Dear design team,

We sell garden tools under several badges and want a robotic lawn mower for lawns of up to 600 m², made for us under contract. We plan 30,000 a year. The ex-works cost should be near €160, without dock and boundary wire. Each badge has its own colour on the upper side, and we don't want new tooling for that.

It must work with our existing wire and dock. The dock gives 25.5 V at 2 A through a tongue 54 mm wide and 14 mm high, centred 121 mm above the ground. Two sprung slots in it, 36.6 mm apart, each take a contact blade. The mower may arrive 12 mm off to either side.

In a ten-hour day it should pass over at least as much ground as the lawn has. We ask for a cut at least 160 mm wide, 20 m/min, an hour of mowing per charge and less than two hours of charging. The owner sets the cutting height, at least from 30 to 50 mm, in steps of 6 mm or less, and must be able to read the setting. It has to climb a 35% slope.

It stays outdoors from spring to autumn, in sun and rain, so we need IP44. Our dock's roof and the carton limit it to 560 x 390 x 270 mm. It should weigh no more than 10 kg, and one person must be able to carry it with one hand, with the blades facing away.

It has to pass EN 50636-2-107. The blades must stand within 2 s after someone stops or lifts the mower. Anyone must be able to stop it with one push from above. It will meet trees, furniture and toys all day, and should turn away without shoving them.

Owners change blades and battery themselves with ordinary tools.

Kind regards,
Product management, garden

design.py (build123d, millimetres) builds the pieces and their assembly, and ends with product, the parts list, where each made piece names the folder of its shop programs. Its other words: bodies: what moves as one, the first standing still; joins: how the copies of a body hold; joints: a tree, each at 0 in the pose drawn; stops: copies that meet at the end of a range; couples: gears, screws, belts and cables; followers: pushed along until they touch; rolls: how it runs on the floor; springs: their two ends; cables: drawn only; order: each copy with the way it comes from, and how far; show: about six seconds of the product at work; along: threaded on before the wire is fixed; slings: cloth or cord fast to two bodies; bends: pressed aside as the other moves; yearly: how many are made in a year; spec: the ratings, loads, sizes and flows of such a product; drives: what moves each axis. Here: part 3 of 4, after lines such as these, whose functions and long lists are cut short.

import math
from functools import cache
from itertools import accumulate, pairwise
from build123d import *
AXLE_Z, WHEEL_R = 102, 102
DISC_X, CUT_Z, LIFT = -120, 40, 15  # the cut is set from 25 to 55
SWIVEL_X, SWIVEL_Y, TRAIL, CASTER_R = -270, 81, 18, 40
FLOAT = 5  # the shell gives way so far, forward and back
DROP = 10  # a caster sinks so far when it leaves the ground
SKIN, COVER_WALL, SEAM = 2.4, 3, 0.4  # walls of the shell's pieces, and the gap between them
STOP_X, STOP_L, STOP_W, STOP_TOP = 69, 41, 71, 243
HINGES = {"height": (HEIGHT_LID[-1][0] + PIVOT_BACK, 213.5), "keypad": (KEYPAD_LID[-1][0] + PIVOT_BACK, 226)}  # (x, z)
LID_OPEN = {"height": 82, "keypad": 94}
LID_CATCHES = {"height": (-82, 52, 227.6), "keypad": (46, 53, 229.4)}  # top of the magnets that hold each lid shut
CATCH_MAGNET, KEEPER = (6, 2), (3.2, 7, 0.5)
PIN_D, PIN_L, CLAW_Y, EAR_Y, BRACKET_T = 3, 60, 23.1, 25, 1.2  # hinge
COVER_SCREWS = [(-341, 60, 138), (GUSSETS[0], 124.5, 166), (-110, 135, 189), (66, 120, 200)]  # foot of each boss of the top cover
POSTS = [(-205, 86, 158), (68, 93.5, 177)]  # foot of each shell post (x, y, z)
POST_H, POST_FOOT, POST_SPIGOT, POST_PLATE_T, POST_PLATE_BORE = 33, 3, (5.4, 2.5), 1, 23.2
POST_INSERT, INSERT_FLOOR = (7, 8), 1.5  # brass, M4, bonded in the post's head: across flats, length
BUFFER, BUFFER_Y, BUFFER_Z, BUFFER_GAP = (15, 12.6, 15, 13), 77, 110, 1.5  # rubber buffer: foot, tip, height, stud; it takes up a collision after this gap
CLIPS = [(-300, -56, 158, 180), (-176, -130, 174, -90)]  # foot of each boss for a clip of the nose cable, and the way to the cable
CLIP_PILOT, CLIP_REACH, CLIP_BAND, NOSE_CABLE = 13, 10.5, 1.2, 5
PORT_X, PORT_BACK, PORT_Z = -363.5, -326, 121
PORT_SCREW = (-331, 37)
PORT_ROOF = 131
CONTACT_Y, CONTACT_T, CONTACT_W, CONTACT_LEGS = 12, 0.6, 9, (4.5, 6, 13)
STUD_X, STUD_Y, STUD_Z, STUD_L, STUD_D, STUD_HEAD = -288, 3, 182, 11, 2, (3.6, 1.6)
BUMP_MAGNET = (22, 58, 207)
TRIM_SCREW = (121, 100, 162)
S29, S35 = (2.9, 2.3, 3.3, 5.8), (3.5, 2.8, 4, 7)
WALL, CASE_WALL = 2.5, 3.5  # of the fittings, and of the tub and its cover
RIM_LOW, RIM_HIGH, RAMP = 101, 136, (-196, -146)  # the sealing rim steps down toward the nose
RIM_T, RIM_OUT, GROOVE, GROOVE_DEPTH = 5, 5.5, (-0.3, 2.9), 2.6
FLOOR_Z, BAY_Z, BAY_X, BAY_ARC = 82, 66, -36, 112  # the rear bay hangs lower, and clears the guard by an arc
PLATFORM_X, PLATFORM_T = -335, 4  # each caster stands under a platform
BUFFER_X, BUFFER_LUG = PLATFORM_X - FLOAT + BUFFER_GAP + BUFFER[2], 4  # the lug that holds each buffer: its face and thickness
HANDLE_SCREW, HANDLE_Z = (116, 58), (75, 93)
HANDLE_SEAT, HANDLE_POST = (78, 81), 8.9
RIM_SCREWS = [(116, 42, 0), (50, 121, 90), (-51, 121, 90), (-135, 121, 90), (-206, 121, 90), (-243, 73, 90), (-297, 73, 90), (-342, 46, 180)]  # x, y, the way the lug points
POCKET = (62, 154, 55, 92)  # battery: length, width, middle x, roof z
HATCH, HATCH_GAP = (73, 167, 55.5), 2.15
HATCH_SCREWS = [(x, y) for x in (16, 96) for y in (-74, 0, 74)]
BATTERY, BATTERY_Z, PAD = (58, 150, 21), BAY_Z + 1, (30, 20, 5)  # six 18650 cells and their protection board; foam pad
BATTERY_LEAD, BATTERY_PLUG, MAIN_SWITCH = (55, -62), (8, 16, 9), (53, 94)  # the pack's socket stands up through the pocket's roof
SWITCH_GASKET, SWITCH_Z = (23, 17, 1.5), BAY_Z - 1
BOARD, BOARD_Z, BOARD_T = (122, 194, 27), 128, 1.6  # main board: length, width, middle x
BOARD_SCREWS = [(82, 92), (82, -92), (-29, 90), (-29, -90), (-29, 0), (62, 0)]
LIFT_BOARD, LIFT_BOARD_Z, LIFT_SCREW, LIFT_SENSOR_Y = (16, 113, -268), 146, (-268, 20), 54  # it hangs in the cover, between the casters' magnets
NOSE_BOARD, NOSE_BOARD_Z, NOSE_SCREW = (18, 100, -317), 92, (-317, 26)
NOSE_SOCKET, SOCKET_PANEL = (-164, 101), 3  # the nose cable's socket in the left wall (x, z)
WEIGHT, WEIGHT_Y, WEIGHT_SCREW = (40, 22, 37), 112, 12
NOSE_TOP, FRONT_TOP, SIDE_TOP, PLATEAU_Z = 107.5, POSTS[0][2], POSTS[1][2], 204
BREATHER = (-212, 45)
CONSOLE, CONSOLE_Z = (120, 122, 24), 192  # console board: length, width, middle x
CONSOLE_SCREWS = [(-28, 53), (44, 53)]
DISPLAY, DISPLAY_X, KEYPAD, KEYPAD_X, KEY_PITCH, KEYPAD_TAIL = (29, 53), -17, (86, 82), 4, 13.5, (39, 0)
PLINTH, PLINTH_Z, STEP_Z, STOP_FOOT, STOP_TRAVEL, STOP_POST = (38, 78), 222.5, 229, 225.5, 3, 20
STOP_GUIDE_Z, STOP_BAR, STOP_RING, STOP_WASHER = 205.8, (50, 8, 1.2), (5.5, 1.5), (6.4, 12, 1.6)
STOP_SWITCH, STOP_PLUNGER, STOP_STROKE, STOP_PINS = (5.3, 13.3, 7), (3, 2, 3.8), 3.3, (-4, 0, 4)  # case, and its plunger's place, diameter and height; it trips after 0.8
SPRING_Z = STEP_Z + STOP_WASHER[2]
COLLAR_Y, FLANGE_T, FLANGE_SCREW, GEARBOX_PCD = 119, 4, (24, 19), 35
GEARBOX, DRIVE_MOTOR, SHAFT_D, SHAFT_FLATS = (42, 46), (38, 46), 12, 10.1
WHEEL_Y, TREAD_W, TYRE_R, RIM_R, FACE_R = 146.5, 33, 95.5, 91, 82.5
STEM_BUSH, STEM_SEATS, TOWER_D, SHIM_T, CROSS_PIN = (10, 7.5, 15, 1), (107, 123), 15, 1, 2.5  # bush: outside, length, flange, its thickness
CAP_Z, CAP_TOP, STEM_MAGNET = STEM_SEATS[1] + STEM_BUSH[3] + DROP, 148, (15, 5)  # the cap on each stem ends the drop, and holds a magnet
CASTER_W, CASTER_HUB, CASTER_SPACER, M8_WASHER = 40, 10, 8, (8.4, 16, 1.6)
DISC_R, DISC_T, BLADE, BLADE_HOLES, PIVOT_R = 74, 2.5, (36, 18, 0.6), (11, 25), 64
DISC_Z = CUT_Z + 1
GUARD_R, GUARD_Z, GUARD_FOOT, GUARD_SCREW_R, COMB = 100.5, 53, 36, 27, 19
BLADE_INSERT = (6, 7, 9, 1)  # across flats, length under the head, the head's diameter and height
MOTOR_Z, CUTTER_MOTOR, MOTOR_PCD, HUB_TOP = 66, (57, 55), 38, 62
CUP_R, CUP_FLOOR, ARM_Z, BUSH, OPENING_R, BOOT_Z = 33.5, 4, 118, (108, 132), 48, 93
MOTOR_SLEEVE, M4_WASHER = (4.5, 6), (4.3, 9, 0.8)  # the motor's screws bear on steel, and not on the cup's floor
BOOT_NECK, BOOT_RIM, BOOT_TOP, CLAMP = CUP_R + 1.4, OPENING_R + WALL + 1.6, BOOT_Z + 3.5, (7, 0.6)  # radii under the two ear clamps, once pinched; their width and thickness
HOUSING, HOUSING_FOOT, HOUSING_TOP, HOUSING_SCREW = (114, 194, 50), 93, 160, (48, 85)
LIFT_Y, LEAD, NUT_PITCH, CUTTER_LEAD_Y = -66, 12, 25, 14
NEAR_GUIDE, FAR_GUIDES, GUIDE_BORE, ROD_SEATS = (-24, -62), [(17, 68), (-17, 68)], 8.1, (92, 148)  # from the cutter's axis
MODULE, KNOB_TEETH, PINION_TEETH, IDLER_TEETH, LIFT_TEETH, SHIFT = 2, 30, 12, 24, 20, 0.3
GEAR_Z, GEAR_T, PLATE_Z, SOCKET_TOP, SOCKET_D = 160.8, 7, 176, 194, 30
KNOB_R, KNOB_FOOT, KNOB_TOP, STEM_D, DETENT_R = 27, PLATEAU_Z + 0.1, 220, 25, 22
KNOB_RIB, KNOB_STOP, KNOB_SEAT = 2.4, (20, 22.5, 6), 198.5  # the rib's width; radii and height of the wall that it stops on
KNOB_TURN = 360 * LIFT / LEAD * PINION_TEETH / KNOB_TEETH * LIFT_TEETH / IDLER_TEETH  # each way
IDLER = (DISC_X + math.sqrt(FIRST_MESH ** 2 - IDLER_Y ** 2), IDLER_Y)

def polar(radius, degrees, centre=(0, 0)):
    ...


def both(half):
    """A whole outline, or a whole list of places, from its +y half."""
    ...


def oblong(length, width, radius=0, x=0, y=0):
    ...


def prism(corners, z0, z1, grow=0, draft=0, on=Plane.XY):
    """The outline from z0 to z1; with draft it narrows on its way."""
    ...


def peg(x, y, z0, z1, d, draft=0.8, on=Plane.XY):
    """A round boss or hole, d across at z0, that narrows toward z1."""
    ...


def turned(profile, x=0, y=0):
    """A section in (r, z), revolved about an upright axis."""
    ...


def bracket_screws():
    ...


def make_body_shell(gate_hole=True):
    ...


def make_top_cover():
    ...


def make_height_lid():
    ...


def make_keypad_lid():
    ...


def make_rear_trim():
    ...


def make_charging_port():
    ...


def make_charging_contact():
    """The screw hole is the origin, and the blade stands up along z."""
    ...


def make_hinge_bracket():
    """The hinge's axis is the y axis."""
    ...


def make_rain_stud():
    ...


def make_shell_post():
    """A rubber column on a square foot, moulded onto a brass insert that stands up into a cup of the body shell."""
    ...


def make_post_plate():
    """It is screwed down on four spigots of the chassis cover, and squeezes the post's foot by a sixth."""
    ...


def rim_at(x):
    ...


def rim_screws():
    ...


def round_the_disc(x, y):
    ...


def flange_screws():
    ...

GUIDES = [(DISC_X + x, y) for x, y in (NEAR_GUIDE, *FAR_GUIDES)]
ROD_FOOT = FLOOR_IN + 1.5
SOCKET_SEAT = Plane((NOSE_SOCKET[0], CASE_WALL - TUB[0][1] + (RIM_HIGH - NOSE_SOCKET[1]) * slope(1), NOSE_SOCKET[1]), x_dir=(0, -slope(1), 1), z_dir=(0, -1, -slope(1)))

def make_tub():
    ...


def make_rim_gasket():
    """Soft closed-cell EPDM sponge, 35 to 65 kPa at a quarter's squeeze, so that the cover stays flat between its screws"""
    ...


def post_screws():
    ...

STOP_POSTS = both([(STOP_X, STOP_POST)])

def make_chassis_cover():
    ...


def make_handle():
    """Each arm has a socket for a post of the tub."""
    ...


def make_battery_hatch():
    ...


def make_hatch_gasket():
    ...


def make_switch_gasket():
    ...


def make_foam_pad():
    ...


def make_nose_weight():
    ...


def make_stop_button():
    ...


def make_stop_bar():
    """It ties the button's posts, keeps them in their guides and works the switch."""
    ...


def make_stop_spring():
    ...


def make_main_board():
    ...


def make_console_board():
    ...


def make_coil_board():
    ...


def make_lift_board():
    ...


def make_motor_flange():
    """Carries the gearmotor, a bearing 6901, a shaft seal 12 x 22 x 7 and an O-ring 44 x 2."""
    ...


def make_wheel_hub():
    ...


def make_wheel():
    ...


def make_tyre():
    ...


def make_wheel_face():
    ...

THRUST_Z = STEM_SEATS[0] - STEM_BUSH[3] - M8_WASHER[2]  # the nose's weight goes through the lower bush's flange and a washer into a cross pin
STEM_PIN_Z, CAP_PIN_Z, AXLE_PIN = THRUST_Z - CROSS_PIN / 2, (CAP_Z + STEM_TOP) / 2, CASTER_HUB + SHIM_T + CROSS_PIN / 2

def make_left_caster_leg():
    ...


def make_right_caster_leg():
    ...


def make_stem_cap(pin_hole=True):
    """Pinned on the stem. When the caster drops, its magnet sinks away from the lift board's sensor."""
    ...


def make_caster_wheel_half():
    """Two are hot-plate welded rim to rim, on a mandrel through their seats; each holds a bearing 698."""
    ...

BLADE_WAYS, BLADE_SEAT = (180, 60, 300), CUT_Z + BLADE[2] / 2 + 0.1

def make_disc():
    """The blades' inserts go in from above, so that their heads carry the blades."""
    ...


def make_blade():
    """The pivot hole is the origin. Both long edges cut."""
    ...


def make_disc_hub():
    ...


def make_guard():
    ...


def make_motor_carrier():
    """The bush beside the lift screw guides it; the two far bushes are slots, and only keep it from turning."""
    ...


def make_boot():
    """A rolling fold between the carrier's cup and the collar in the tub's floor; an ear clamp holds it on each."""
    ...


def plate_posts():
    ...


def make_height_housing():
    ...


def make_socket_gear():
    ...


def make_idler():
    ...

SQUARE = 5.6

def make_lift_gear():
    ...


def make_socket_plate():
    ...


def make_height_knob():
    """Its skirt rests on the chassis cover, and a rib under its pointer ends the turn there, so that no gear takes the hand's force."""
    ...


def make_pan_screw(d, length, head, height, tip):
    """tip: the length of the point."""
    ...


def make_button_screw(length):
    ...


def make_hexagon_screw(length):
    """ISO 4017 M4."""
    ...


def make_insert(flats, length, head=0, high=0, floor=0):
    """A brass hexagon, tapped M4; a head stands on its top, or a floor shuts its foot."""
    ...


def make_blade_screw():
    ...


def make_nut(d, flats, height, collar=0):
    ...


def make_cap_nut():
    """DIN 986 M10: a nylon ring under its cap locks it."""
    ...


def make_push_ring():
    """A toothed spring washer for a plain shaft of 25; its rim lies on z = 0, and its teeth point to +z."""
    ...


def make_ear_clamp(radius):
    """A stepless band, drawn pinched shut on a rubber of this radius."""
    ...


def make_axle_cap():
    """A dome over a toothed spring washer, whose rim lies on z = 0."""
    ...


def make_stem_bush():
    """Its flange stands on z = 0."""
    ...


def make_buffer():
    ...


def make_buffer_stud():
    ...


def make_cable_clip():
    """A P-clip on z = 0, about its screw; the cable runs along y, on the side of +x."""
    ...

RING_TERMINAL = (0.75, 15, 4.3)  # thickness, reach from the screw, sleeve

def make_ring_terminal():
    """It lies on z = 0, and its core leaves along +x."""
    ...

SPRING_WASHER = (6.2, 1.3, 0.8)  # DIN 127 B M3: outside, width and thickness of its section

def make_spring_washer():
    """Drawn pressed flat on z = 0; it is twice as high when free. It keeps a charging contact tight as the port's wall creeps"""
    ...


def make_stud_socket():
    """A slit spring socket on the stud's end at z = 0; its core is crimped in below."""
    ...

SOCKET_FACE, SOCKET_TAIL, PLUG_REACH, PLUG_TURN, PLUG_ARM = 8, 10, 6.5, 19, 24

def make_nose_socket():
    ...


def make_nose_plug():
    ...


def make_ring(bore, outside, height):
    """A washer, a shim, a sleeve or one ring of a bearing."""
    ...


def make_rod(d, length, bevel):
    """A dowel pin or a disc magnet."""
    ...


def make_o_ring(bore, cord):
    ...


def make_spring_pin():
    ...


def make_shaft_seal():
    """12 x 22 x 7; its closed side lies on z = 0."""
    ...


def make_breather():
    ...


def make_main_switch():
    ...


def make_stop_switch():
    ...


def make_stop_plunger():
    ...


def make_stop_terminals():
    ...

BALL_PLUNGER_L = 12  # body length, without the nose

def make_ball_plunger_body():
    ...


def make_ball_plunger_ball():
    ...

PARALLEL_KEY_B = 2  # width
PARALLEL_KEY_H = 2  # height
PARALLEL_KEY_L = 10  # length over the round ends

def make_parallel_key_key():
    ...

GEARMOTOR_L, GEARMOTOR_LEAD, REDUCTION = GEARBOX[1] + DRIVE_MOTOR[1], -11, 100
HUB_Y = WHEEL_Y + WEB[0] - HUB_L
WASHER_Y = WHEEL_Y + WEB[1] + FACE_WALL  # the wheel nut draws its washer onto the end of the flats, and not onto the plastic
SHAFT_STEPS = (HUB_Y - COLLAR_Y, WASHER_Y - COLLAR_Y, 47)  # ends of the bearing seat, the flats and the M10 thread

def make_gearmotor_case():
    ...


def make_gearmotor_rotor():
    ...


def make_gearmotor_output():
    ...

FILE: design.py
# The cutter motor stands at the middle height, about its own axis.
CUTTER_TOP, CUTTER_SHAFT_Z, KEY_R, KEY_Z = MOTOR_Z + CUTTER_MOTOR[1], DISC_Z + DISC_T + 0.5, 2.8, 53


def make_cutter_stator():
    radius = CUTTER_MOTOR[0] / 2
    outside = [(5.05, MOTOR_Z - 2), (11, MOTOR_Z - 2), (11, MOTOR_Z), (radius, MOTOR_Z), (radius, CUTTER_TOP, 1.5), (0, CUTTER_TOP)]
    inside = [(0, CUTTER_TOP - 2), (4.05, CUTTER_TOP - 2), (4.05, CUTTER_TOP - 9), (13.4, CUTTER_TOP - 9), (13.4, MOTOR_Z + 9), (5.05, MOTOR_Z + 9)]
    with BuildPart() as stator:
        add(turned([*outside, *inside]))
        add(prism(oblong(12, 12, 2, 12, CUTTER_LEAD_Y), CUTTER_TOP, CUTTER_TOP + 8))  # the lead leaves here
        add([peg(*polar(MOTOR_PCD / 2, 90 * k + 45), MOTOR_Z, MOTOR_Z + 7, 4, 0) for k in range(4)], mode=Mode.SUBTRACT)
    return stator.part


def make_cutter_rotor():
    low, high = MOTOR_Z + 9.1, CUTTER_TOP - 9.1
    with BuildPart() as rotor:
        add(turned([(2, CUTTER_SHAFT_Z), (3.6, CUTTER_SHAFT_Z), (3.99, CUTTER_SHAFT_Z + 0.4), (3.99, HUB_TOP), (5, HUB_TOP), (5, low), (13, low), (13, high), (4, high), (4, high + 7), (0, high + 7), (0, CUTTER_SHAFT_Z + 11), (2, CUTTER_SHAFT_Z + 11)]))
        with BuildSketch(Plane.YZ.offset(KEY_R)):
            with Locations((0, KEY_Z)):
                SlotOverall(PARALLEL_KEY_L, PARALLEL_KEY_B, rotation=90)
        extrude(amount=PARALLEL_KEY_H, mode=Mode.SUBTRACT)
    return rotor.part


NUT_FLANGE = 3.5


def make_lift_screw():
    low, high = ROD_SEATS[0] + 0.3, HOUSING_TOP - WALL - 3.3
    with BuildPart() as screw:
        add(turned([(0, ROD_FOOT), (3.5, ROD_FOOT), (4, ROD_FOOT + 0.5), (4, low), (6, low), (6, high), (4, high), (4, GEAR_Z), (0, GEAR_Z)]))
        add(prism(oblong(SQUARE, SQUARE), GEAR_Z, GEAR_Z + GEAR_T))
    return screw.part


def make_lift_nut():
    with BuildPart() as nut:
        add(turned([(6.05, ARM_Z - 10), (9, ARM_Z - 10), (9, ARM_Z), (16, ARM_Z), (16, ARM_Z + NUT_FLANGE), (6.05, ARM_Z + NUT_FLANGE)]))
        with Locations((0, 0, ARM_Z + NUT_FLANGE)), PolarLocations(NUT_PITCH / 2, 2):
            Hole(S29[2] / 2)
    return nut.part


def make_battery():
    with BuildPart() as pack:
        add(prism(oblong(*BATTERY[:2]), 0, BATTERY[2]))
        fillet(pack.edges(), 3)
        add(prism(oblong(*BATTERY_PLUG[:2], 1, BATTERY_LEAD[0] - POCKET[2], BATTERY_LEAD[1]), BATTERY[2], BATTERY[2] + BATTERY_PLUG[2]))
    return pack.part


def make_display():
    with BuildPart() as display:
        add([prism(oblong(DISPLAY[0] + 7, DISPLAY[1] + 5), CONSOLE_Z + BOARD_T, PLATEAU_Z - CASE_WALL - 0.2), prism(oblong(*DISPLAY, 1), PLATEAU_Z - CASE_WALL - 0.2, PLATEAU_Z - 0.1)])
    return display.part


KEYS = [(x, KEY_PITCH * (k - (count - 1) / 2)) for x, count in ((12, 5), (27, 4)) for k in range(count)]


def make_keypad():
    """A foil with a clear window and two rows of domed keys."""
    with BuildPart() as keypad:
        add(prism(oblong(*KEYPAD, 5, KEYPAD_X), 0, 0.8))
        add([prism(oblong(10, 10.5, 2.5, x, y), 0.8, 1.3, 0, 45) for x, y in KEYS])
        add(prism(oblong(*DISPLAY, 1, DISPLAY_X), 0.25, 0.8), mode=Mode.SUBTRACT)
    return keypad.part

# ---------------------------------------------------------------- places

SIDES = {"left": -1, "right": 1}
OVER = Rot(X=180)


def from_above(spots):
    return [Pos(*spot) for spot in spots]


def from_below(spots):
    return [Pos(*spot) * OVER for spot in spots]


def level(spots, z):
    return [(x, y, z) for x, y in spots]


def on_axle(y, upright=True):
    """Left, then right: z points outward at this distance from the middle; y points up, or x to the tail."""
    return [Plane((0, side * y, AXLE_Z), x_dir=(-side if upright else 1, 0, 0), z_dir=(0, side, 0)).location for side in SIDES.values()]


def on_stem(z):
    return [Pos(SWIVEL_X, side * SWIVEL_Y, z) for side in SIDES.values()]


def on_caster_axle(*spots):
    """Left, then right: for each (distance, way), z points along the axle, toward the leg for way 1."""
    return [Plane((SWIVEL_X + TRAIL, side * (SWIVEL_Y - way * far), CASTER_R), x_dir=(1, 0, 0), z_dir=(0, -side * way, 0)).location for side in SIDES.values() for far, way in spots]


def on_port(x):
    return [Plane((x, side * CONTACT_Y, PORT_Z), x_dir=(0, -side, 0), z_dir=(-1, 0, 0)).location for side in SIDES.values()]


def on_buffer(x):
    return [Plane((x, side * BUFFER_Y, BUFFER_Z), x_dir=(0, 1, 0), z_dir=(1, 0, 0)).location for side in SIDES.values()]


def meshed(centre, turn, count, other, other_count):
    """The turn of a gear at other that meshes with one at centre."""
    way = math.degrees(math.atan2(other[1] - centre[1], other[0] - centre[0]))
    return way + 180 + 180 / other_count - (turn - way) * count / other_count


IDLER_TURN = meshed((DISC_X, 0), 0, KNOB_TEETH, IDLER, PINION_TEETH)
LIFT_TURN = meshed(IDLER, IDLER_TURN, IDLER_TEETH, (DISC_X, LIFT_Y), LIFT_TEETH)
BLADE_PIVOTS = [polar(PIVOT_R, way, (DISC_X, 0)) for way in BLADE_WAYS]
HATCH_TOP, CONTACT_X = BAY_Z - HATCH_GAP, PORT_BACK - SKIN
CATCHES = [spot for catch in LID_CATCHES.values() for spot in both([catch])]
STUDS = level(both([(STUD_X, STUD_Y)]), STUD_Z - 0.6)
TERMINALS = [Plane((PORT_BACK, side * CONTACT_Y, PORT_Z), x_dir=(0, *polar(1, 150)), z_dir=(1, 0, 0)).location for side in SIDES.values()]  # both point up and to the left
CLIP_PLACES = [Pos(x, y, z) * Rot(Z=way) * OVER for x, y, z, way in CLIPS]
PLUG_PLACE = SOCKET_SEAT.location * Pos(Z=SOCKET_FACE - PLUG_REACH)

if __name__ == "__main__":
    cutter, detent = Pos(DISC_X, 0), Pos(DISC_X + DETENT_R, 0, PLATE_Z - 0.1) * OVER
    lift = Pos(DISC_X, LIFT_Y) * Rot(Z=LIFT_TURN)
    stop_switch = Pos(STOP_X, 0, CONSOLE_Z + BOARD_T)
    small = make_pan_screw(S29[0], 9.5, 5.5, 2.4, 2.3)
    screw, long = (make_pan_screw(S35[0], length, 6.6, 2.9, 2.8) for length in (9.5, 13))
    m3, m3_long = (make_pan_screw(3, length, 5.6, 2.4, 0.35) for length in (8, 10))
    m4, m3_nut, m4_washer, m8_washer, penny = make_button_screw(10), make_nut(3, 5.5, 2.4, 1.6), make_ring(*M4_WASHER), make_ring(*M8_WASHER), make_ring(4.3, 12, 1)
    wheels, flanges, motors = on_axle(WHEEL_Y), on_axle(COLLAR_Y), on_axle(COLLAR_Y, upright=False)
    motor_screws = [polar(MOTOR_PCD / 2, 90 * k + 45, (DISC_X, 0)) for k in range(4)]
    cups = [(x, y, z + POST_H + SKIN) for x, y, z in both(POSTS)]
    axle_bearings = on_caster_axle((CASTER_HUB - 6, 1), (CASTER_HUB - 6, -1))
    weights = [(SWIVEL_X, side * WEIGHT_Y) for side in SIDES.values()]

    def put(piece, places):
        return [place * piece for place in places]

    assembly = Compound(children=[
        Location() * make_tub(),  # Tub-1
        Location() * make_rim_gasket(),  # Rim gasket-1
        Location() * make_chassis_cover(),  # Chassis cover-1
        *put(long, from_below((x, y, rim_at(x) - RIM_T) for x, y, way in rim_screws())),  # Rim screw
        Location() * make_handle(),  # Handle-1
        *put(long, from_below(level(both([HANDLE_SCREW]), HANDLE_SEAT[0]))),  # Handle screw
        Location((POCKET[2], 0, BATTERY_Z)) * make_battery(),  # Battery-1
        *put(make_foam_pad(), from_above([*level(both([(POCKET[2], 35)]), BATTERY_Z + BATTERY[2]), *level(weights, RIM_LOW + WEIGHT[2])])),  # Foam pad
        Location((POCKET[2], 0, HATCH_TOP)) * make_hatch_gasket(),  # Hatch gasket-1
        Location() * make_battery_hatch(),  # Battery hatch-1
        *put(long, from_below(level(HATCH_SCREWS, HATCH_TOP - WALL))),  # Hatch screw
        Location((*MAIN_SWITCH, BAY_Z)) * OVER * make_switch_gasket(),  # Switch gasket-1
        Location((*MAIN_SWITCH, SWITCH_Z)) * OVER * make_main_switch(),  # Main switch-1
        Location((BOARD[2], 0, BOARD_Z)) * make_main_board(),  # Main board-1
        *put(small, from_above(level(BOARD_SCREWS, BOARD_Z + BOARD_T))),  # Board screw
        Location((NOSE_BOARD[2], 0, NOSE_BOARD_Z)) * make_coil_board(),  # Coil board-1
        *put(small, from_above(level(both([NOSE_SCREW]), NOSE_BOARD_Z + BOARD_T))),  # Coil board screw
        SOCKET_SEAT.location * make_nose_socket(),  # Nose socket-1
        SOCKET_SEAT.location * Pos(Z=SOCKET_PANEL) * make_nut(10, 12, 2.5),  # Socket nut-1
        *put(make_buffer(), on_buffer(BUFFER_X)),  # Buffer
        *put(make_buffer_stud(), on_buffer(BUFFER_X)),  # Buffer stud
        *put(m4_washer, on_buffer(BUFFER_X + BUFFER_LUG)),  # Buffer washer
        *put(make_nut(4, 7, 3.2, 1.8), on_buffer(BUFFER_X + BUFFER_LUG + M4_WASHER[2])),  # Buffer nut
        *put(make_nose_weight(), from_above(level(weights, RIM_LOW))),  # Nose weight
        *put(m4, from_below((x + dx, y, RIM_LOW - PLATFORM_T) for x, y in weights for dx in (WEIGHT_SCREW, -WEIGHT_SCREW))),  # Weight screw

        *put(make_gearmotor_case(), motors),  # Gearmotor case
        *put(make_gearmotor_rotor(), motors),  # Gearmotor rotor
        *put(make_gearmotor_output(), motors),  # Gearmotor output
        *put(make_motor_flange(), flanges),  # Motor flange
        *put(make_ring(12, 15.8, 6), on_axle(COLLAR_Y + 2)),  # Axle bearing inner
        *put(make_ring(16.4, 24, 6), on_axle(COLLAR_Y + 2)),  # Axle bearing outer
        *put(make_shaft_seal(), [place * OVER for place in on_axle(COLLAR_Y + 16.5)]),  # Shaft seal
        *put(make_o_ring(44, 2), on_axle(COLLAR_Y + 0.5)),  # Flange ring
        *put(m3, [place * Pos(*polar(GEARBOX_PCD / 2, 90 * k), FLANGE_T) for place in flanges for k in range(4)]),  # Gearmotor screw
        *put(long, [place * Pos(u, v, FLANGE_T) for place in flanges for u, v in flange_screws()]),  # Flange screw
        *put(make_wheel_hub(), on_axle(HUB_Y)),  # Wheel hub
        *put(make_wheel(), wheels),  # Wheel
        *put(make_tyre(), wheels),  # Tyre
        *put(make_wheel_face(), wheels),  # Wheel face
        *put(make_ring(10.5, 20, 2), on_axle(WASHER_Y)),  # Wheel washer
        *put(make_cap_nut(), on_axle(WASHER_Y + 2)),  # Wheel nut

        on_stem(0)[0] * make_left_caster_leg(),  # Left caster leg-1
        on_stem(0)[1] * make_right_caster_leg(),  # Right caster leg-1
        *put(make_stem_bush(), [place * way for place in on_stem(0) for way in (Pos(Z=STEM_SEATS[0]) * OVER, Pos(Z=STEM_SEATS[1]))]),  # Stem bush
        *put(m8_washer, on_stem(THRUST_Z)),  # Stem washer
        *put(make_spring_pin(), [place * Rot(X=90) for place in on_stem(STEM_PIN_Z)]),  # Stem pin
        *put(make_stem_cap(), on_stem(0)),  # Stem cap
        *put(make_spring_pin(), [place * Rot(Y=90) for place in on_stem(CAP_PIN_Z)]),  # Cap pin
        *put(make_rod(*STEM_MAGNET, 0.2), on_stem(CAP_TOP - STEM_MAGNET[1])),  # Stem magnet
        *put(make_caster_wheel_half(), on_caster_axle((0, 1), (0, -1))),  # Caster wheel half
        *put(make_ring(8, 11.5, 6), axle_bearings),  # Caster bearing inner
        *put(make_ring(12.1, 19, 6), axle_bearings),  # Caster bearing outer
        *put(make_ring(8.1, 11, CASTER_SPACER), on_caster_axle((-CASTER_SPACER / 2, 1), (CASTER_HUB, -1))),  # Caster spacer
        *put(make_ring(8, 11, SHIM_T), on_caster_axle((CASTER_HUB, 1))),  # Caster shim
        *put(make_spring_pin(), [place * Rot(X=90) for place in on_caster_axle((AXLE_PIN, 1))]),  # Caster pin
        *put(m8_washer, on_caster_axle((CASTER_HUB + CASTER_SPACER, -1))),  # Caster washer
        *put(make_axle_cap(), on_caster_axle((CASTER_HUB + CASTER_SPACER + M8_WASHER[2], -1))),  # Axle cap

        cutter * make_motor_carrier(),  # Motor carrier-1
        cutter * make_boot(),  # Boot-1
        Location((DISC_X, 0, FLOOR_Z + CASE_WALL)) * Rot(Z=135) * make_ear_clamp(BOOT_RIM),  # Outer boot clamp-1
        Location((DISC_X, 0, BOOT_Z + 1.5 - CLAMP[0])) * make_ear_clamp(BOOT_NECK),  # Inner boot clamp-1
        Location((DISC_X, 0, MOTOR_Z - 0.5)) * make_o_ring(46, 2),  # Cutter motor ring-1
        cutter * make_cutter_stator(),  # Cutter stator-1
        cutter * make_cutter_rotor(),  # Cutter rotor-1
        *put(make_ring(*MOTOR_SLEEVE, CUP_FLOOR), from_below(level(motor_screws, MOTOR_Z))),  # Cutter motor sleeve
        *put(m4_washer, from_below(level(motor_screws, MOTOR_Z - CUP_FLOOR))),  # Cutter motor washer
        *put(m4, from_below(level(motor_screws, MOTOR_Z - CUP_FLOOR - M4_WASHER[2]))),  # Cutter motor screw
        cutter * make_guard(),  # Guard-1
        *put(screw, from_below((*polar(GUARD_SCREW_R, 120 * k, (DISC_X, 0)), GUARD_Z) for k in range(3))),  # Guard screw
        Plane((DISC_X + KEY_R, 0, KEY_Z), x_dir=(0, 0, 1), z_dir=(1, 0, 0)).location * make_parallel_key_key(),  # Key-1
        Location((DISC_X, 0, DISC_Z + DISC_T)) * make_disc_hub(),  # Disc hub-1
        cutter * make_disc(),  # Disc-1
        Location((DISC_X, 0, BLADE_SEAT - 1)) * penny,  # Disc washer-1
        Location((DISC_X, 0, BLADE_SEAT - 1)) * OVER * make_hexagon_screw(12),  # Disc screw-1
        *put(make_insert(*BLADE_INSERT), from_above(level(BLADE_PIVOTS, BLADE_SEAT))),  # Blade insert
        *put(make_blade(), [Pos(*pivot, CUT_Z - BLADE[2] / 2) * Rot(Z=way) for pivot, way in zip(BLADE_PIVOTS, BLADE_WAYS)]),  # Blade
        *put(make_blade_screw(), from_below(level(BLADE_PIVOTS, BLADE_SEAT))),  # Blade screw

        *put(make_rod(8, 70, 0.8), from_above(level(GUIDES, ROD_FOOT))),  # Guide rod
        lift * make_lift_screw(),  # Lift screw-1
        Location((DISC_X, LIFT_Y)) * make_lift_nut(),  # Lift nut-1
        *put(small, from_above((DISC_X + x, LIFT_Y, ARM_Z + NUT_FLANGE) for x in (NUT_PITCH / 2, -NUT_PITCH / 2))),  # Lift nut screw
        Location() * make_height_housing(),  # Height housing-1
        *put(screw, from_above(level(round_the_disc(*HOUSING_SCREW), HOUSING_FOOT + WALL))),  # Housing screw
        lift * make_lift_gear(),  # Lift gear-1
        Location(IDLER) * Rot(Z=IDLER_TURN) * make_idler(),  # Idler-1
        cutter * make_socket_gear(),  # Socket gear-1
        cutter * make_socket_plate(),  # Socket plate-1
        *put(small, from_above(level(plate_posts(), PLATE_Z + WALL))),  # Plate screw
        detent * make_ball_plunger_body(),  # Detent body-1
        detent * make_ball_plunger_ball(),  # Detent ball-1
        Location((DISC_X, 0, PLATEAU_Z - 1.7)) * make_o_ring(STEM_D, 2),  # Knob ring-1
        cutter * make_height_knob(),  # Height knob-1
        Location((DISC_X, 0, KNOB_SEAT - 0.2)) * OVER * make_push_ring(),  # Knob clip-1

        Location((CONSOLE[2], 0, CONSOLE_Z)) * make_console_board(),  # Console board-1
        *put(small, from_below(level(both(CONSOLE_SCREWS), CONSOLE_Z))),  # Console screw
        Location((DISPLAY_X, 0)) * make_display(),  # Display-1
        Location((0, 0, PLATEAU_Z)) * make_keypad(),  # Keypad-1
        stop_switch * make_stop_switch(),  # Stop switch-1
        stop_switch * make_stop_terminals(),  # Stop terminals-1
        stop_switch * make_stop_plunger(),  # Stop plunger-1
        Location((STOP_X, 0)) * make_stop_button(),  # Stop button-1
        *put(make_o_ring(*STOP_RING), from_above(level(STOP_POSTS, STEP_Z - 1))),  # Stop ring
        *put(make_ring(*STOP_WASHER), from_above(level(STOP_POSTS, STEP_Z))),  # Stop washer
        *put(make_stop_spring(), from_above(level(STOP_POSTS, SPRING_Z))),  # Stop spring
        Location((STOP_X, 0, STOP_GUIDE_Z - STOP_BAR[2])) * Rot(Z=90) * make_stop_bar(),  # Stop bar-1
        *put(small, from_below(level(STOP_POSTS, STOP_GUIDE_Z - STOP_BAR[2]))),  # Stop screw
        Location((LIFT_BOARD[2], 0, LIFT_BOARD_Z)) * make_lift_board(),  # Lift board-1
        *put(small, from_below(level(both([LIFT_SCREW]), LIFT_BOARD_Z))),  # Lift board screw
        Location((*BREATHER, FRONT_TOP)) * make_breather(),  # Breather-1
        Location((*BREATHER, FRONT_TOP - CASE_WALL)) * OVER * make_nut(12, 18, 6),  # Breather nut-1
        *put(make_shell_post(), from_above(both(POSTS))),  # Shell post
        *put(make_insert(*POST_INSERT, floor=INSERT_FLOOR), from_above((x, y, z - POST_INSERT[1]) for x, y, z in cups)),  # Post insert
        *put(make_post_plate(), from_above((x, y, z + POST_SPIGOT[1]) for x, y, z in both(POSTS))),  # Post plate
        *put(small, from_above((x, y, z + POST_SPIGOT[1] + POST_PLATE_T) for x, y, z in post_screws())),  # Post screw

        Location() * make_body_shell(),  # Body shell-1
        *put(penny, from_above(cups)),  # Shell washer
        *put(make_button_screw(6), from_above((x, y, z + 1) for x, y, z in cups)),  # Shell screw
        Location() * make_top_cover(),  # Top cover-1
        *put(screw, from_below((x, y, z - SKIN) for x, y, z in both(COVER_SCREWS))),  # Cover screw
        Location() * make_rear_trim(),  # Rear trim-1
        *put(screw, from_below((x, y, z - 2.6) for x, y, z in both([TRIM_SCREW]))),  # Trim screw
        *put(make_rod(8, 3, 0.2), from_above(both([BUMP_MAGNET]))),  # Magnet
        *put(make_rod(*CATCH_MAGNET, 0.2), from_below(CATCHES)),  # Catch magnet
        *put(make_rain_stud(), from_above(STUDS)),  # Rain stud
        *put(make_stud_socket(), from_above((x, y, z - STUD_L) for x, y, z in STUDS)),  # Stud socket
        Location() * make_charging_port(),  # Charging port-1
        *put(m3_long, from_above(level(both([PORT_SCREW]), PORT_ROOF + SKIN))),  # Port screw
        *put(m3_nut, from_below(level(both([PORT_SCREW]), PORT_ROOF - 2.2))),  # Port nut
        *put(make_charging_contact(), on_port(CONTACT_X)),  # Charging contact
        *put(m3_long, on_port(CONTACT_X - CONTACT_T)),  # Contact screw
        *put(make_ring_terminal(), TERMINALS),  # Contact terminal
        *put(make_spring_washer(), [place * OVER for place in on_port(PORT_BACK + RING_TERMINAL[0])]),  # Contact washer
        *put(m3_nut, [place * OVER for place in on_port(PORT_BACK + RING_TERMINAL[0] + SPRING_WASHER[2])]),  # Contact nut
        *put(make_cable_clip(), CLIP_PLACES),  # Cable clip
        *put(screw, [place * Pos(Z=2 * CLIP_BAND) for place in CLIP_PLACES]),  # Clip screw
        PLUG_PLACE * make_nose_plug(),  # Nose plug-1
        *put(make_hinge_bracket(), [Pos(x, 0, z) for x, z in HINGES.values()]),  # Hinge bracket
        *put(small, from_below((x, y, z - BRACKET_T) for x, y, z in bracket_screws())),  # Bracket screw
        *put(make_rod(PIN_D, PIN_L, 0.3), [Pos(x, PIN_L / 2, z) * Rot(X=90) for x, z in HINGES.values()]),  # Hinge pin
        Location() * make_height_lid(),  # Height lid-1
        Location() * make_keypad_lid(),  # Keypad lid-1
        *put(make_ring(*KEEPER), from_above(CATCHES)),  # Keeper
    ])


# ---------------------------------------------------------------- product

BLACK, ORANGE, RUBBER, STEEL = "#202022 plastic", "#f26a1b plastic", "black rubber", "stainless steel"


def made(material, finish, *names, **more):
    return {name: {"folder": name.lower().replace(" ", "_"), "material": material, "finish": finish, **more} for name in names}


def bought(what, *names, **more):
    return {name: {"bought": what, **more} for name in names}


def each(name, *numbers):
    return [f"{name}-{number}" for number in numbers]


def all_of(name, count):
    return each(name, *range(1, count + 1))


def thread(male, d, pitch, start, end):
    return {"male": male, "d": d, "pitch": pitch, "from": start, "to": end}


# The motors and the lead screw are ordered with their shaft ends as drawn, and their insides are only outlined
GEARMOTOR = f"brushless motor 22.2 V 20 W with Hall sensors and planetary gearbox 42 mm, {REDUCTION}:1"
CUTTER = "brushless motor 57 x 55, 22.2 V 60 W, 3300 rpm, with Hall sensors and sealed shaft"
LEAD_SCREW = f"lead screw Tr12 x {LEAD}, four starts, with flanged acetal nut"
SEALED_BEARING = "deep groove ball bearing 698-2RS, 8 x 19 x 6"
DETENT = "ball plunger M5 x 12, slot, steel, 8 to 14 N, with thread lock"
RUBBER_BUFFER = "rubber foot with stud 15 x 15, M4 x 13, 9 kg"
M8_SOCKET = "sealed M8 panel socket with its nut, A-coded, 4 poles, 30 V, 3 A"
MICROSWITCH = "sealed long-stroke microswitch 13.3 x 5.3 x 7, changeover, 3.3 mm stroke, 0.1 A 30 V, PCB"

pieces = {
    **made("ASA", BLACK, "Body shell", "Height lid", "Rear trim", "Charging port", "Wheel face", "Height knob"),
    **made("ASA", ORANGE, "Top cover", "Keypad lid"),
    **made("ASA", "#e8143c plastic", "Stop button"),
    **made("PP-GF30", BLACK, "Tub", "Wheel", "Handle", "Battery hatch", "Height housing", "Motor carrier", "Guard"),
    **made("PA6-GF30", BLACK, "Motor flange", "Disc"),
    **made("PA6-GF30", BLACK, "Socket plate", threads=[thread(False, 5, 0.8, (DETENT_R, 0, PLATE_Z + 10), (DETENT_R, 0, PLATE_Z))]),
    **made("PC-ABS", BLACK, "Chassis cover"),
    **made("PP", BLACK, "Caster wheel half"),
    **made("acetal (POM)", BLACK, "Socket gear", "Lift gear"),
    **made("PA6", BLACK, "Idler", "Stem cap"),
    **made("rubber NR", RUBBER, "Tyre"),
    **made("rubber EPDM", RUBBER, "Shell post", "Boot"),
    **made("foam", "black foam", "Foam pad", "Rim gasket", "Hatch gasket", "Switch gasket"),  # closed-cell EPDM; the gaskets are squeezed by 38, 28 and 33 %
    **made("zinc", "zinc", "Wheel hub"),
    **made("aluminium 6061-T6", "aluminium", "Disc hub"),
    **made("mild steel S235", "zinc steel", "Nose weight", threads=[thread(False, 4, 0.7, (x, 0, 0), (x, 0, 8)) for x in (WEIGHT_SCREW, -WEIGHT_SCREW)]),
    **made("stainless steel 304", STEEL, "Left caster leg", "Right caster leg", "Hinge bracket", "Rain stud", "Stop spring", "Stop bar", "Post plate"),
    **made("stainless steel 420", STEEL, "Blade"),
    **made("phosphor bronze", "nickel", "Charging contact"),
    **made("FR4", "green", "Main board", "Console board", "Coil board", "Lift board"),

    **bought(GEARMOTOR, "Gearmotor case", finish="steel", grams=440, threads=[thread(False, 3, 0.5, (*spot, 0), (*spot, -6)) for spot in (polar(GEARBOX_PCD / 2, 90 * k) for k in range(4))]),
    **bought(GEARMOTOR, "Gearmotor rotor", finish="steel", grams=60),
    **bought(GEARMOTOR, "Gearmotor output", finish="steel", grams=170, threads=[thread(True, 10, 1.5, (0, 0, SHAFT_STEPS[2]), (0, 0, SHAFT_STEPS[1]))]),
    **bought(CUTTER, "Cutter stator", finish="black paint", grams=450, threads=[thread(False, 4, 0.7, (*spot, MOTOR_Z), (*spot, MOTOR_Z + 7)) for spot in (polar(MOTOR_PCD / 2, 90 * k + 45) for k in range(4))]),
    **bought(CUTTER, "Cutter rotor", finish="steel", grams=160, threads=[thread(False, 4, 0.7, (0, 0, CUTTER_SHAFT_Z), (0, 0, CUTTER_SHAFT_Z + 11))]),
    **bought(LEAD_SCREW, "Lift screw", material="stainless steel 304", finish=STEEL, grams=52),
    **bought(LEAD_SCREW, "Lift nut", material="acetal (POM)", finish="white plastic", grams=6),
    **bought(DETENT, "Detent body", material="mild steel", finish="blackened steel", grams=1.4, threads=[thread(True, 5, 0.8, (0, 0, -BALL_PLUNGER_L), (0, 0, 0))]),
    **bought(DETENT, "Detent ball", material="hardened steel", finish="hardened steel", grams=0.11),
    **bought(MICROSWITCH, "Stop switch", material="pbt", finish=BLACK, grams=0.6),
    **bought(MICROSWITCH, "Stop terminals", material="brass", finish="silver-plated", grams=0.04),
    **bought(MICROSWITCH, "Stop plunger", material="pbt", finish="red plastic", grams=0.02),
    **bought("lithium-ion battery pack 6S1P 18650, 22.2 V 2.6 Ah, with protection board, fuse, thermistor and socket", "Battery", finish="blue plastic", grams=320),
    **bought("graphic LCD module 128 x 64, 3.3 V, I2C, with backlight", "Display", finish="#8fa396 plastic", grams=18),
    **bought("self-adhesive membrane keypad 86 x 82, nine keys, with window and flat tail", "Keypad", material="PET", finish="dark grey plastic", grams=7),
    **bought("sealed snap-in rocker switch 21 x 15, 1-pole, 10 A, IP65", "Main switch", material="pa66", finish=BLACK, grams=4),
    **bought("BEARING 6901", "Axle bearing inner", "Axle bearing outer"),
    **bought(SEALED_BEARING, "Caster bearing inner", material="bearing steel 100Cr6", finish="steel", grams=2.2),
    **bought(SEALED_BEARING, "Caster bearing outer", material="bearing steel 100Cr6", finish="steel", grams=5),
    **bought("flanged plain bush 8 x 10 x 7.5, flange 15, plastic", "Stem bush", material="filled pa6 with solid lubricant", finish="dark grey plastic", grams=0.45),
    **bought("rotary shaft seal 12 x 22 x 7, type A, nbr", "Shaft seal", material="rubber", finish=RUBBER, grams=4.1),
    **bought("ORING 44x2", "Flange ring"),
    **bought("ORING 46x2", "Cutter motor ring"),
    **bought("ORING 25x2", "Knob ring"),
    **bought("ORING 5.5x1.5", "Stop ring"),
    **bought(M8_SOCKET, "Nose socket", material="brass, nickel plated", finish="nickel", grams=5.8, threads=[thread(True, 10, 0.75, (0, 0, 0), (0, 0, SOCKET_FACE)), thread(False, 8, 1, (0, 0, 1), (0, 0, SOCKET_FACE))]),
    **bought(M8_SOCKET, "Socket nut", material="brass, nickel plated", finish="nickel", grams=1, threads=[thread(False, 10, 0.75, (0, 0, 0), (0, 0, 2.5))]),
    **bought("circular cable plug M8 A, 4 pins, angled, 30 V, 3 A", "Nose plug", material="pa66", finish=BLACK, grams=6, threads=[thread(True, 8, 1, (0, 0, 0), (0, 0, PLUG_REACH))]),
    **bought("insulated ring lug for M3, 0.5 to 1.5 mm2", "Contact terminal", material="copper, tinned", finish="tin", grams=0.5),
    **bought("crimp spring socket for a 2 mm pin, gold plated", "Stud socket", material="brass", finish="gold", grams=0.3, flexible=True),
    **bought("black nylon P-clip for a 5 mm cable", "Cable clip", material="pa6", finish=BLACK, grams=0.6),
    **bought(RUBBER_BUFFER, "Buffer", material="rubber", finish=RUBBER, grams=2.43),
    **bought(RUBBER_BUFFER, "Buffer stud", material="zinc steel", finish="zinc steel", grams=2.64, threads=[thread(True, 4, 0.7, (0, 0, 0), (0, 0, BUFFER[3]))]),
    **bought("screw-in membrane breather M12 x 1.5, IP67, with its seal", "Breather", material="pa66", finish=BLACK, grams=2, threads=[thread(True, 12, 1.5, (0, 0, -10), (0, 0, 0))]),
    **bought("stepless ear clamp 105 x 7, stainless", "Outer boot clamp", material="stainless steel 304", finish=STEEL, grams=12, flexible=True),
    **bought("stepless ear clamp 71 x 7, stainless", "Inner boot clamp", material="stainless steel 304", finish=STEEL, grams=8, flexible=True),
    **bought("push-on axle cap 8 mm, domed, steel", "Axle cap", material="spring steel", finish="zinc steel", grams=1.5, flexible=True),
    **bought("push-on retaining washer for a 25 mm shaft, 41.3 x 3.2, stainless", "Knob clip", material="stainless spring steel 301", finish=STEEL, grams=2.7, flexible=True),
    **bought("MAGNET 8x3", "Magnet"),
    **bought("MAGNET 6x2", "Catch magnet"),
    **bought("MAGNET 15x5", "Stem magnet"),
    **bought("TAPPING 2.9x9.5", "Board screw", "Coil board screw", "Lift board screw", "Console screw", "Lift nut screw", "Plate screw", "Stop screw", "Post screw", "Bracket screw"),
    **bought("TAPPING 3.5x9.5", "Guard screw", "Housing screw", "Cover screw", "Trim screw", "Clip screw"),
    **bought("TAPPING 3.5x13", "Rim screw", "Hatch screw", "Flange screw", "Handle screw"),
    **bought("ISO7045 M3x8 self-sealing, with thread lock", "Gearmotor screw"),
    **bought("ISO7045 M3x10", "Port screw", "Contact screw"),
    **bought("ISO7380 M4x10 stainless A2, with thread lock", "Weight screw", "Cutter motor screw", material="stainless steel 304", finish=STEEL),
    **bought("ISO7380 M4x6 stainless A2, with thread lock", "Shell screw", material="stainless steel 304", finish=STEEL),
    **bought("ISO4017 M4x12 with thread lock", "Disc screw"),
    **bought("mower blade shoulder screw M4 x 5.5, stainless, with thread lock", "Blade screw", material="stainless steel 304", finish=STEEL, grams=1.4, threads=[thread(True, 4, 0.7, (0, 0, -5.5), (0, 0, 0))]),
    **bought("headed press-in insert M4 x 8, hexagon 6, brass", "Blade insert", material="brass", finish="brass", grams=1.5, threads=[thread(False, 4, 0.7, (0, 0, 0), (0, 0, BLADE_INSERT[1] + BLADE_INSERT[3]))]),
    **bought("blind mould-in insert M4 x 8, hexagon 7, brass", "Post insert", material="brass", finish="brass", grams=2.1, threads=[thread(False, 4, 0.7, (0, 0, POST_INSERT[1]), (0, 0, INSERT_FLOOR))]),

    **bought("compression limiter M4, 4.5 x 6 x 4, zinc steel", "Cutter motor sleeve", material="mild steel", finish="zinc steel", grams=0.4),
    **bought("ISO10511 M3", "Port nut", "Contact nut"),
    **bought("ISO10511 M4", "Buffer nut"),
    **bought("self-locking cap nut DIN 986 M10, black zinc-plated", "Wheel nut", material="mild steel", finish="blackened steel", grams=13, threads=[thread(False, 10, 1.5, (0, 0, 0), (0, 0, 15))]),
    **bought("ISO4035 M12x1.5", "Breather nut"),
    **bought("spring lock washer M3, DIN 127 B, 3.1 x 6.2 x 0.8", "Contact washer", material="spring steel", finish="zinc steel", grams=0.11),
    **bought("ISO7089 M3", "Keeper"),
    **bought("ISO7089 M4", "Cutter motor washer", "Buffer washer"),
    **bought("ISO7089 M6", "Stop washer"),
    **bought("ISO7089 M8 stainless", "Stem washer", "Caster washer"),
    **bought("ISO7089 M10 black zinc-plated", "Wheel washer", finish="blackened steel"),
    **bought("large or penny washer ISO7093 M4, 12 x 1, zinc steel", "Disc washer", "Shell washer", material="mild steel", finish="zinc steel", grams=0.77),
    **bought("bearing shim 8 x 11 x 1, stainless", "Caster shim", material="stainless steel 304", finish=STEEL, grams=0.35),
    **bought("bearing spacer 8 x 11 x 8, aluminium", "Caster spacer", material="aluminium 6061-T6", finish="aluminium", grams=0.9),
    **bought("slotted spring pin ISO 8752 2.5 x 12, heavy duty, stainless", "Stem pin", "Cap pin", "Caster pin", material="stainless spring steel 301", finish=STEEL, grams=0.27, flexible=True),
    **bought("parallel key DIN6885 A 2 x 2 x 10, steel C45", "Key", material="steel C45", finish="bright steel", grams=0.3),
    **bought("ISO2338 8x70", "Guide rod"),
    **bought("ISO2338 3x60 stainless A1", "Hinge pin", material="stainless steel 303", finish=STEEL),
}

LEFT_RIGHT = [(1, "left", -1), (2, "right", 1)]


def pair(name, k):
    """The two copies of the left or the right side."""
    return each(name, 2 * k - 1, 2 * k)


def four(name, k):
    return each(name, *range(4 * k - 3, 4 * k + 1))


bodies = {
    "chassis": ["Tub-1"],
    "shell": ["Body shell-1", "Top cover-1", "Rear trim-1", "Charging port-1", *all_of("Cover screw", 8), *(copy for name in ("Bracket screw", "Catch magnet", "Shell post", "Post insert", "Shell washer", "Shell screw") for copy in all_of(name, 4)),
              *(copy for name in ("Trim screw", "Magnet", "Rain stud", "Stud socket", "Port screw", "Port nut", "Charging contact", "Contact screw", "Contact terminal", "Contact washer", "Contact nut", "Cable clip", "Clip screw", "Hinge bracket") for copy in all_of(name, 2))],
    "height lid": ["Height lid-1", "Hinge pin-1", *pair("Keeper", 1)],
    "keypad lid": ["Keypad lid-1", "Hinge pin-2", *pair("Keeper", 2)],
    "stop button": ["Stop button-1", "Stop bar-1", *all_of("Stop screw", 2)],
    "stop plunger": ["Stop plunger-1"],
    "knob": ["Height knob-1", "Knob clip-1", "Socket gear-1"],
    "detent": ["Detent ball-1"],
    "idler": ["Idler-1"],
    "lift screw": ["Lift screw-1", "Lift gear-1"],
    "carrier": ["Motor carrier-1", "Inner boot clamp-1", "Cutter motor ring-1", "Cutter stator-1", "Guard-1", "Lift nut-1", *all_of("Guard screw", 3), *all_of("Lift nut screw", 2),
                *(copy for part in ("sleeve", "washer", "screw") for copy in all_of(f"Cutter motor {part}", 4))],
    "disc": ["Cutter rotor-1", "Key-1", "Disc hub-1", "Disc-1", "Disc washer-1", "Disc screw-1", *all_of("Blade insert", 3), *all_of("Blade screw", 3)],
    **{f"blade {k}": [f"Blade-{k}"] for k in (1, 2, 3)},
}
joins = [
    ["Main switch-1", "Tub-1", "snap"], ["Keypad-1", "Chassis cover-1", "glue"],
    ["Boot-1", "Tub-1", "press"], ["Outer boot clamp-1", "Boot-1", "clamp"], ["Inner boot clamp-1", "Boot-1", "clamp"],  # the boot is stretched on, and its neck goes with the carrier
    ["Display-1", "Console board-1", "solder"], ["Stop terminals-1", "Console board-1", "solder"],
    ["Knob clip-1", "Height knob-1", "clamp"],
    ["Height lid-1", "Hinge pin-1", "snap"], ["Keypad lid-1", "Hinge pin-2", "snap"],
    *([keeper, f"{name.title()} lid-1", "glue"] for k, name in enumerate(HINGES, 1) for keeper in pair("Keeper", k)),
    *([magnet, "Body shell-1", "glue"] for magnet in all_of("Catch magnet", 4)),
    *([f"Shell post-{k}", f"Post insert-{k}", "overmould"] for k in range(1, 5)),  # each post bends between its foot on the chassis and its insert in the shell
    *([sleeve, "Motor carrier-1", "press"] for sleeve in all_of("Cutter motor sleeve", 4)),
    *([insert, "Disc-1", "press"] for insert in all_of("Blade insert", 3)),
]
UP, DOWN, AHEAD, BACK, SIDEWAYS = (0, 0, 1), (0, 0, -1), (-1, 0, 0), (1, 0, 0), (0, 1, 0)


def hinge(name, on, at, axis=UP, **more):
    return {"name": name, "type": "hinge", "on": on, "moves": name, "at": at, "axis": axis, **more}


def slide(name, moves, at, axis, travel, on="chassis", **more):
    return {"name": name, "type": "slide", "on": on, "moves": moves, "at": at, "axis": axis, "range": travel, **more}


joints = [
    slide("cutting height", "carrier", (DISC_X, 0, ARM_Z), UP, (-LIFT, LIFT)),
    hinge("disc", "carrier", (DISC_X, 0, DISC_Z)),
    *(hinge(f"blade {k}", "disc", (*pivot, CUT_Z), holds_by="load") for k, pivot in enumerate(BLADE_PIVOTS, 1)),
    hinge("knob", "chassis", (DISC_X, 0, PLATE_Z), range=(-KNOB_TURN, KNOB_TURN), holds_by=["Detent ball-1", "Socket gear-1"]),
    hinge("idler", "chassis", (*IDLER, GEAR_Z)),
    hinge("lift screw", "chassis", (DISC_X, LIFT_Y, GEAR_Z)),
    slide("detent", "detent", (DISC_X + DETENT_R, 0, PLATE_Z), UP, (0, 0.9)),
    slide("bump", "shell", (POSTS[0][0], 0, POSTS[0][2] + POST_H), BACK, (-FLOAT, FLOAT)),  # the posts give way sideways and upward too
    *(hinge(f"{name} lid", "shell", (x, 0, z), (0, -1, 0), range=(0, LID_OPEN[name]), holds_by="hand") for name, (x, z) in HINGES.items()),  # magnets keep them shut
    slide("stop", "stop button", (STOP_X, 0, STOP_TOP), DOWN, (0, STOP_TRAVEL)),
    slide("stop switch", "stop plunger", (STOP_X, 0, CONSOLE_Z + BOARD_T + STOP_SWITCH[2]), DOWN, (0, STOP_STROKE)),
]
couples = [
    {"follows": "idler", "drive": "knob", "ratio": -KNOB_TEETH / PINION_TEETH, "between": ["Idler-1", "Socket gear-1"]},
    {"follows": "lift screw", "drive": "idler", "ratio": -IDLER_TEETH / LIFT_TEETH, "between": ["Lift gear-1", "Idler-1"]},
    {"follows": "cutting height", "drive": "lift screw", "ratio": -LEAD / 360, "between": ["Lift nut-1", "Lift screw-1"], "unit": True},
]
drives = [{"joint": "disc", "by": ["Cutter stator-1", "Cutter rotor-1"], "rated": 0.17, "peak": 0.28, "speed": 3300 * 6}]

for k, name, side in LEFT_RIGHT:
    leg = f"{name.title()} caster leg-1"
    bodies[f"{name} wheel"] = [f"{piece}-{k}" for piece in ("Gearmotor output", "Axle bearing inner", "Wheel hub", "Wheel", "Tyre", "Wheel face", "Wheel washer", "Wheel nut")]
    bodies[f"{name} rotor"] = [f"Gearmotor rotor-{k}"]
    bodies[f"{name} caster"] = [leg, *(f"{piece}-{k}" for piece in ("Stem pin", "Stem washer", "Stem cap", "Cap pin", "Stem magnet", "Caster pin", "Caster shim", "Caster washer", "Axle cap")),
                                *pair("Caster bearing inner", k), *pair("Caster spacer", k)]
    bodies[f"{name} caster wheel"] = [*pair("Caster wheel half", k), *pair("Caster bearing outer", k)]
    joints += [
        hinge(f"{name} wheel", "chassis", (0, side * WHEEL_Y, AXLE_Z), SIDEWAYS),
        hinge(f"{name} rotor", "chassis", (0, side * (COLLAR_Y - GEARBOX[1]), AXLE_Z), SIDEWAYS),
        {**slide(f"{name} caster", f"{name} caster", (SWIVEL_X, side * SWIVEL_Y, STEM_SEATS[0]), DOWN, (0, DROP), holds_by="load", lifted=True), "type": "turn-slide"},
        hinge(f"{name} caster wheel", f"{name} caster", (SWIVEL_X + TRAIL, side * SWIVEL_Y, CASTER_R), SIDEWAYS),
    ]
    couples += [{"follows": f"{name} rotor", "drive": f"{name} wheel", "ratio": REDUCTION, "between": [f"Gearmotor rotor-{k}", f"Gearmotor output-{k}"], "unit": True}]
    drives += [{"joint": f"{name} wheel", "by": [f"Gearmotor case-{k}", f"Gearmotor rotor-{k}"], "rated": 3.5, "peak": 6, "speed": 34.3 * 6}]
    joins += [
        *([f"{piece}-{k}", f"Motor flange-{k}", "press"] for piece in ("Axle bearing outer", "Shaft seal")),
        [f"Axle bearing inner-{k}", f"Gearmotor output-{k}", "press"],  # the shaft is k5, and drawn at 12
        [f"Tyre-{k}", f"Wheel-{k}", "press"],  # stretched over the rim's barbs and keys
        *([bush, "Tub-1", "press"] for bush in pair("Stem bush", k)),
        *([ring, half, "press"] for ring, half in zip(pair("Caster bearing outer", k), pair("Caster wheel half", k))),
        [*pair("Caster wheel half", k), "weld"], *([f"{pin} pin-{k}", leg, "press"] for pin in ("Stem", "Cap", "Caster")),
        [f"Axle cap-{k}", leg, "clamp"], [f"Stem magnet-{k}", f"Stem cap-{k}", "glue"], [f"Stud socket-{k}", f"Rain stud-{k}", "clamp"],
        [f"Magnet-{k}", "Body shell-1", "glue"], [f"Rain stud-{k}", "Body shell-1", "glue"],
        [f"Foam pad-{k}", "Battery-1", "glue"], [f"Foam pad-{k + 2}", f"Nose weight-{k}", "glue"],
    ]


def step(copies, way=None, travel=25):
    return {"put": [copies] if isinstance(copies, str) else copies, **({"from": way, "travel": travel} if way else {})}


def group(name, first, *steps):
    return {"group": name, "steps": [step(first), *steps]}


def drive_steps(k, name, side):
    """The shaft is drawn in by its thread, against a tube that backs the bearing's inner ring through the empty seal seat."""
    out, inward = (0, side, 0), (0, -side, 0)
    return [
        group(f"{name} drive", f"Motor flange-{k}", step([f"Axle bearing inner-{k}", f"Axle bearing outer-{k}"], inward), step(f"Flange ring-{k}", inward),
              step([f"Gearmotor {part}-{k}" for part in ("case", "rotor", "output")], inward, 60), step(four("Gearmotor screw", k), out, 50),
              step(f"Shaft seal-{k}", out, 45)),  # greased, over a fitting sleeve that keeps its lip off the thread and the flats
        step(f"@{name} drive", out, 130), step(four("Flange screw", k), out, 60),
    ]


def caster_steps(k, name, side):
    out, inward = (0, side, 0), (0, -side, 0)
    bearings = [list(rings) for rings in zip(pair("Caster bearing inner", k), pair("Caster bearing outer", k))]
    return [
        group(f"{name} caster wheel", f"Caster wheel half-{2 * k - 1}", step(f"Caster wheel half-{2 * k}", out), step(bearings[0], inward), step(f"Caster spacer-{2 * k - 1}", out, 30), step(bearings[1], out)),
        group(f"{name} caster", f"{name.title()} caster leg-1", step(f"Stem pin-{k}", out), step(f"Caster pin-{k}", DOWN), step(f"Caster shim-{k}", out, 45), step(f"@{name} caster wheel", out, 55),
              step(f"Caster spacer-{2 * k}", out), step(f"Caster washer-{k}", out), step(f"Axle cap-{k}", out), step(f"Stem washer-{k}", UP, 45)),
        group(f"{name} cap", f"Stem cap-{k}", step(f"Stem magnet-{k}", UP)),
        step(f"@{name} caster", DOWN, 90), step(f"@{name} cap", UP), step(f"Cap pin-{k}", AHEAD, 15),
    ]


def buffer_steps(k, name, side):
    """The nut is started on the bench, and tightened once the stud lies in its fork."""
    return [group(f"{name} buffer", [f"Buffer-{k}", f"Buffer stud-{k}"], step(f"Buffer washer-{k}", BACK), step(f"Buffer nut-{k}", BACK)), step(f"@{name} buffer", UP)]


def wheel_steps(k, name, side):
    out = (0, side, 0)
    return [group(f"{name} wheel", f"Wheel-{k}", step(f"Tyre-{k}", out, 40), step(f"Wheel face-{k}", out)),
            step(f"Wheel hub-{k}", out, 35), step(f"@{name} wheel", out, 45), step(f"Wheel washer-{k}", out, 30), step(f"Wheel nut-{k}", out, 30)]


order = [
    step("Tub-1"), step("Switch gasket-1", DOWN), step("Main switch-1", DOWN), step("Nose socket-1", tuple(-SOCKET_SEAT.z_dir), 12), step("Socket nut-1", tuple(SOCKET_SEAT.z_dir), 12),
    step(each("Stem bush", 1, 3), DOWN, 50), step(each("Stem bush", 2, 4), UP), *(one for corner in LEFT_RIGHT for one in buffer_steps(*corner)),
    *(one for corner in LEFT_RIGHT for one in drive_steps(*corner)),
    step(all_of("Guide rod", 3), UP, 60), step("Outer boot clamp-1", UP, 80),  # laid loose round the collar, and pinched once the boot is in it
    group("boot", "Boot-1", step("Inner boot clamp-1", UP)),
    group("cutter", "Motor carrier-1", step(all_of("Cutter motor sleeve", 4), DOWN), step("@boot", DOWN, 50),  # the inner clamp is pinched on the bench, with the fold pulled down
          step("Cutter motor ring-1", UP, 75), step(["Cutter stator-1", "Cutter rotor-1"], UP, 100), step(all_of("Cutter motor washer", 4), DOWN), step(all_of("Cutter motor screw", 4), DOWN, 35),
          step(["Lift screw-1", "Lift nut-1"], UP, 60), step(all_of("Lift nut screw", 2), UP, 65)),
    step("@cutter", UP, 120), step("Height housing-1", UP, 90), step(all_of("Housing screw", 4), UP, 95),
    step("Lift gear-1", UP), step("Idler-1", UP), step("Socket gear-1", UP),  # meshed with the carrier down on its seats and a pin through the timing holes
    step("Socket plate-1", UP, 30), step(all_of("Plate screw", 4), UP, 30),
    step(["Detent body-1", "Detent ball-1"], UP),
    step(all_of("Nose weight", 2), UP, 45), step(all_of("Weight screw", 4), DOWN, 45), step(each("Foam pad", 3, 4), UP),
    step("Coil board-1", UP), step(all_of("Coil board screw", 2), UP), step("Main board-1", UP), step(all_of("Board screw", 6), UP),
    group("console", "Console board-1", step("Display-1", UP), step(["Stop switch-1", "Stop terminals-1", "Stop plunger-1"], UP)),
    *(group(f"post {k}", f"Post insert-{k}", step(f"Shell post-{k}", DOWN, 10)) for k in range(1, 5)),  # in the mould
    group("cover", "Chassis cover-1", step("Keypad-1", UP, 35), step(all_of("Stop ring", 2), UP), step(all_of("Stop washer", 2), UP), step(all_of("Stop spring", 2), UP),
          step("Stop button-1", UP, 45), step("Stop bar-1", DOWN, 115), step(all_of("Stop screw", 2), DOWN, 120), step("@console", DOWN, 120), step(all_of("Console screw", 4), DOWN, 110),
          step("Knob ring-1", UP, 35), step("Height knob-1", UP, 70), step("Knob clip-1", DOWN, 105), step("Breather-1", UP), step("Breather nut-1", DOWN, 60),
          step("Lift board-1", DOWN, 60), step(all_of("Lift board screw", 2), DOWN, 60), *(step(f"@post {k}", UP, 50) for k in range(1, 5)),
          step(all_of("Post plate", 4), UP, 55), step(all_of("Post screw", 16), UP, 60)),
    step("Rim gasket-1", UP, 100), step("@cover", UP, 110),  # with the socket gear in its first detent, and the knob against its stop
    step(all_of("Rim screw", 2 * len(RIM_SCREWS)), DOWN, 90), step("Handle-1", DOWN, 40), step(all_of("Handle screw", 2), DOWN, 35),
    *(one for corner in LEFT_RIGHT for one in caster_steps(*corner)),
    step("Guard-1", DOWN, 60), step(all_of("Guard screw", 3), DOWN, 35), step("Key-1", BACK, 6), step("Disc hub-1", DOWN, 35),
    group("disc", "Disc-1", step(all_of("Blade insert", 3), UP), step(all_of("Blade", 3), DOWN), step(all_of("Blade screw", 3), DOWN)),
    step("@disc", DOWN, 30), step("Disc washer-1", DOWN), step("Disc screw-1", DOWN),
    group("pack", "Battery-1", step(each("Foam pad", 1, 2), UP)),
    step("@pack", DOWN, 40), step("Hatch gasket-1", DOWN), step("Battery hatch-1", DOWN), step(all_of("Hatch screw", 6), DOWN),
    *(one for corner in LEFT_RIGHT for one in wheel_steps(*corner)),
    group("port", "Charging port-1", step(all_of("Charging contact", 2), AHEAD, 40), step(all_of("Contact screw", 2), AHEAD, 45), step(all_of("Contact terminal", 2), BACK),
          step(all_of("Contact washer", 2), BACK), step(all_of("Contact nut", 2), BACK)),
    *(group(f"{name} hinge", f"Hinge bracket-{k}", step(f"Hinge pin-{k}", SIDEWAYS, 65)) for k, name in enumerate(HINGES, 1)),
    *(group(f"{name} lid", f"{name.title()} lid-1", step(pair("Keeper", k), DOWN)) for k, name in enumerate(HINGES, 1)),
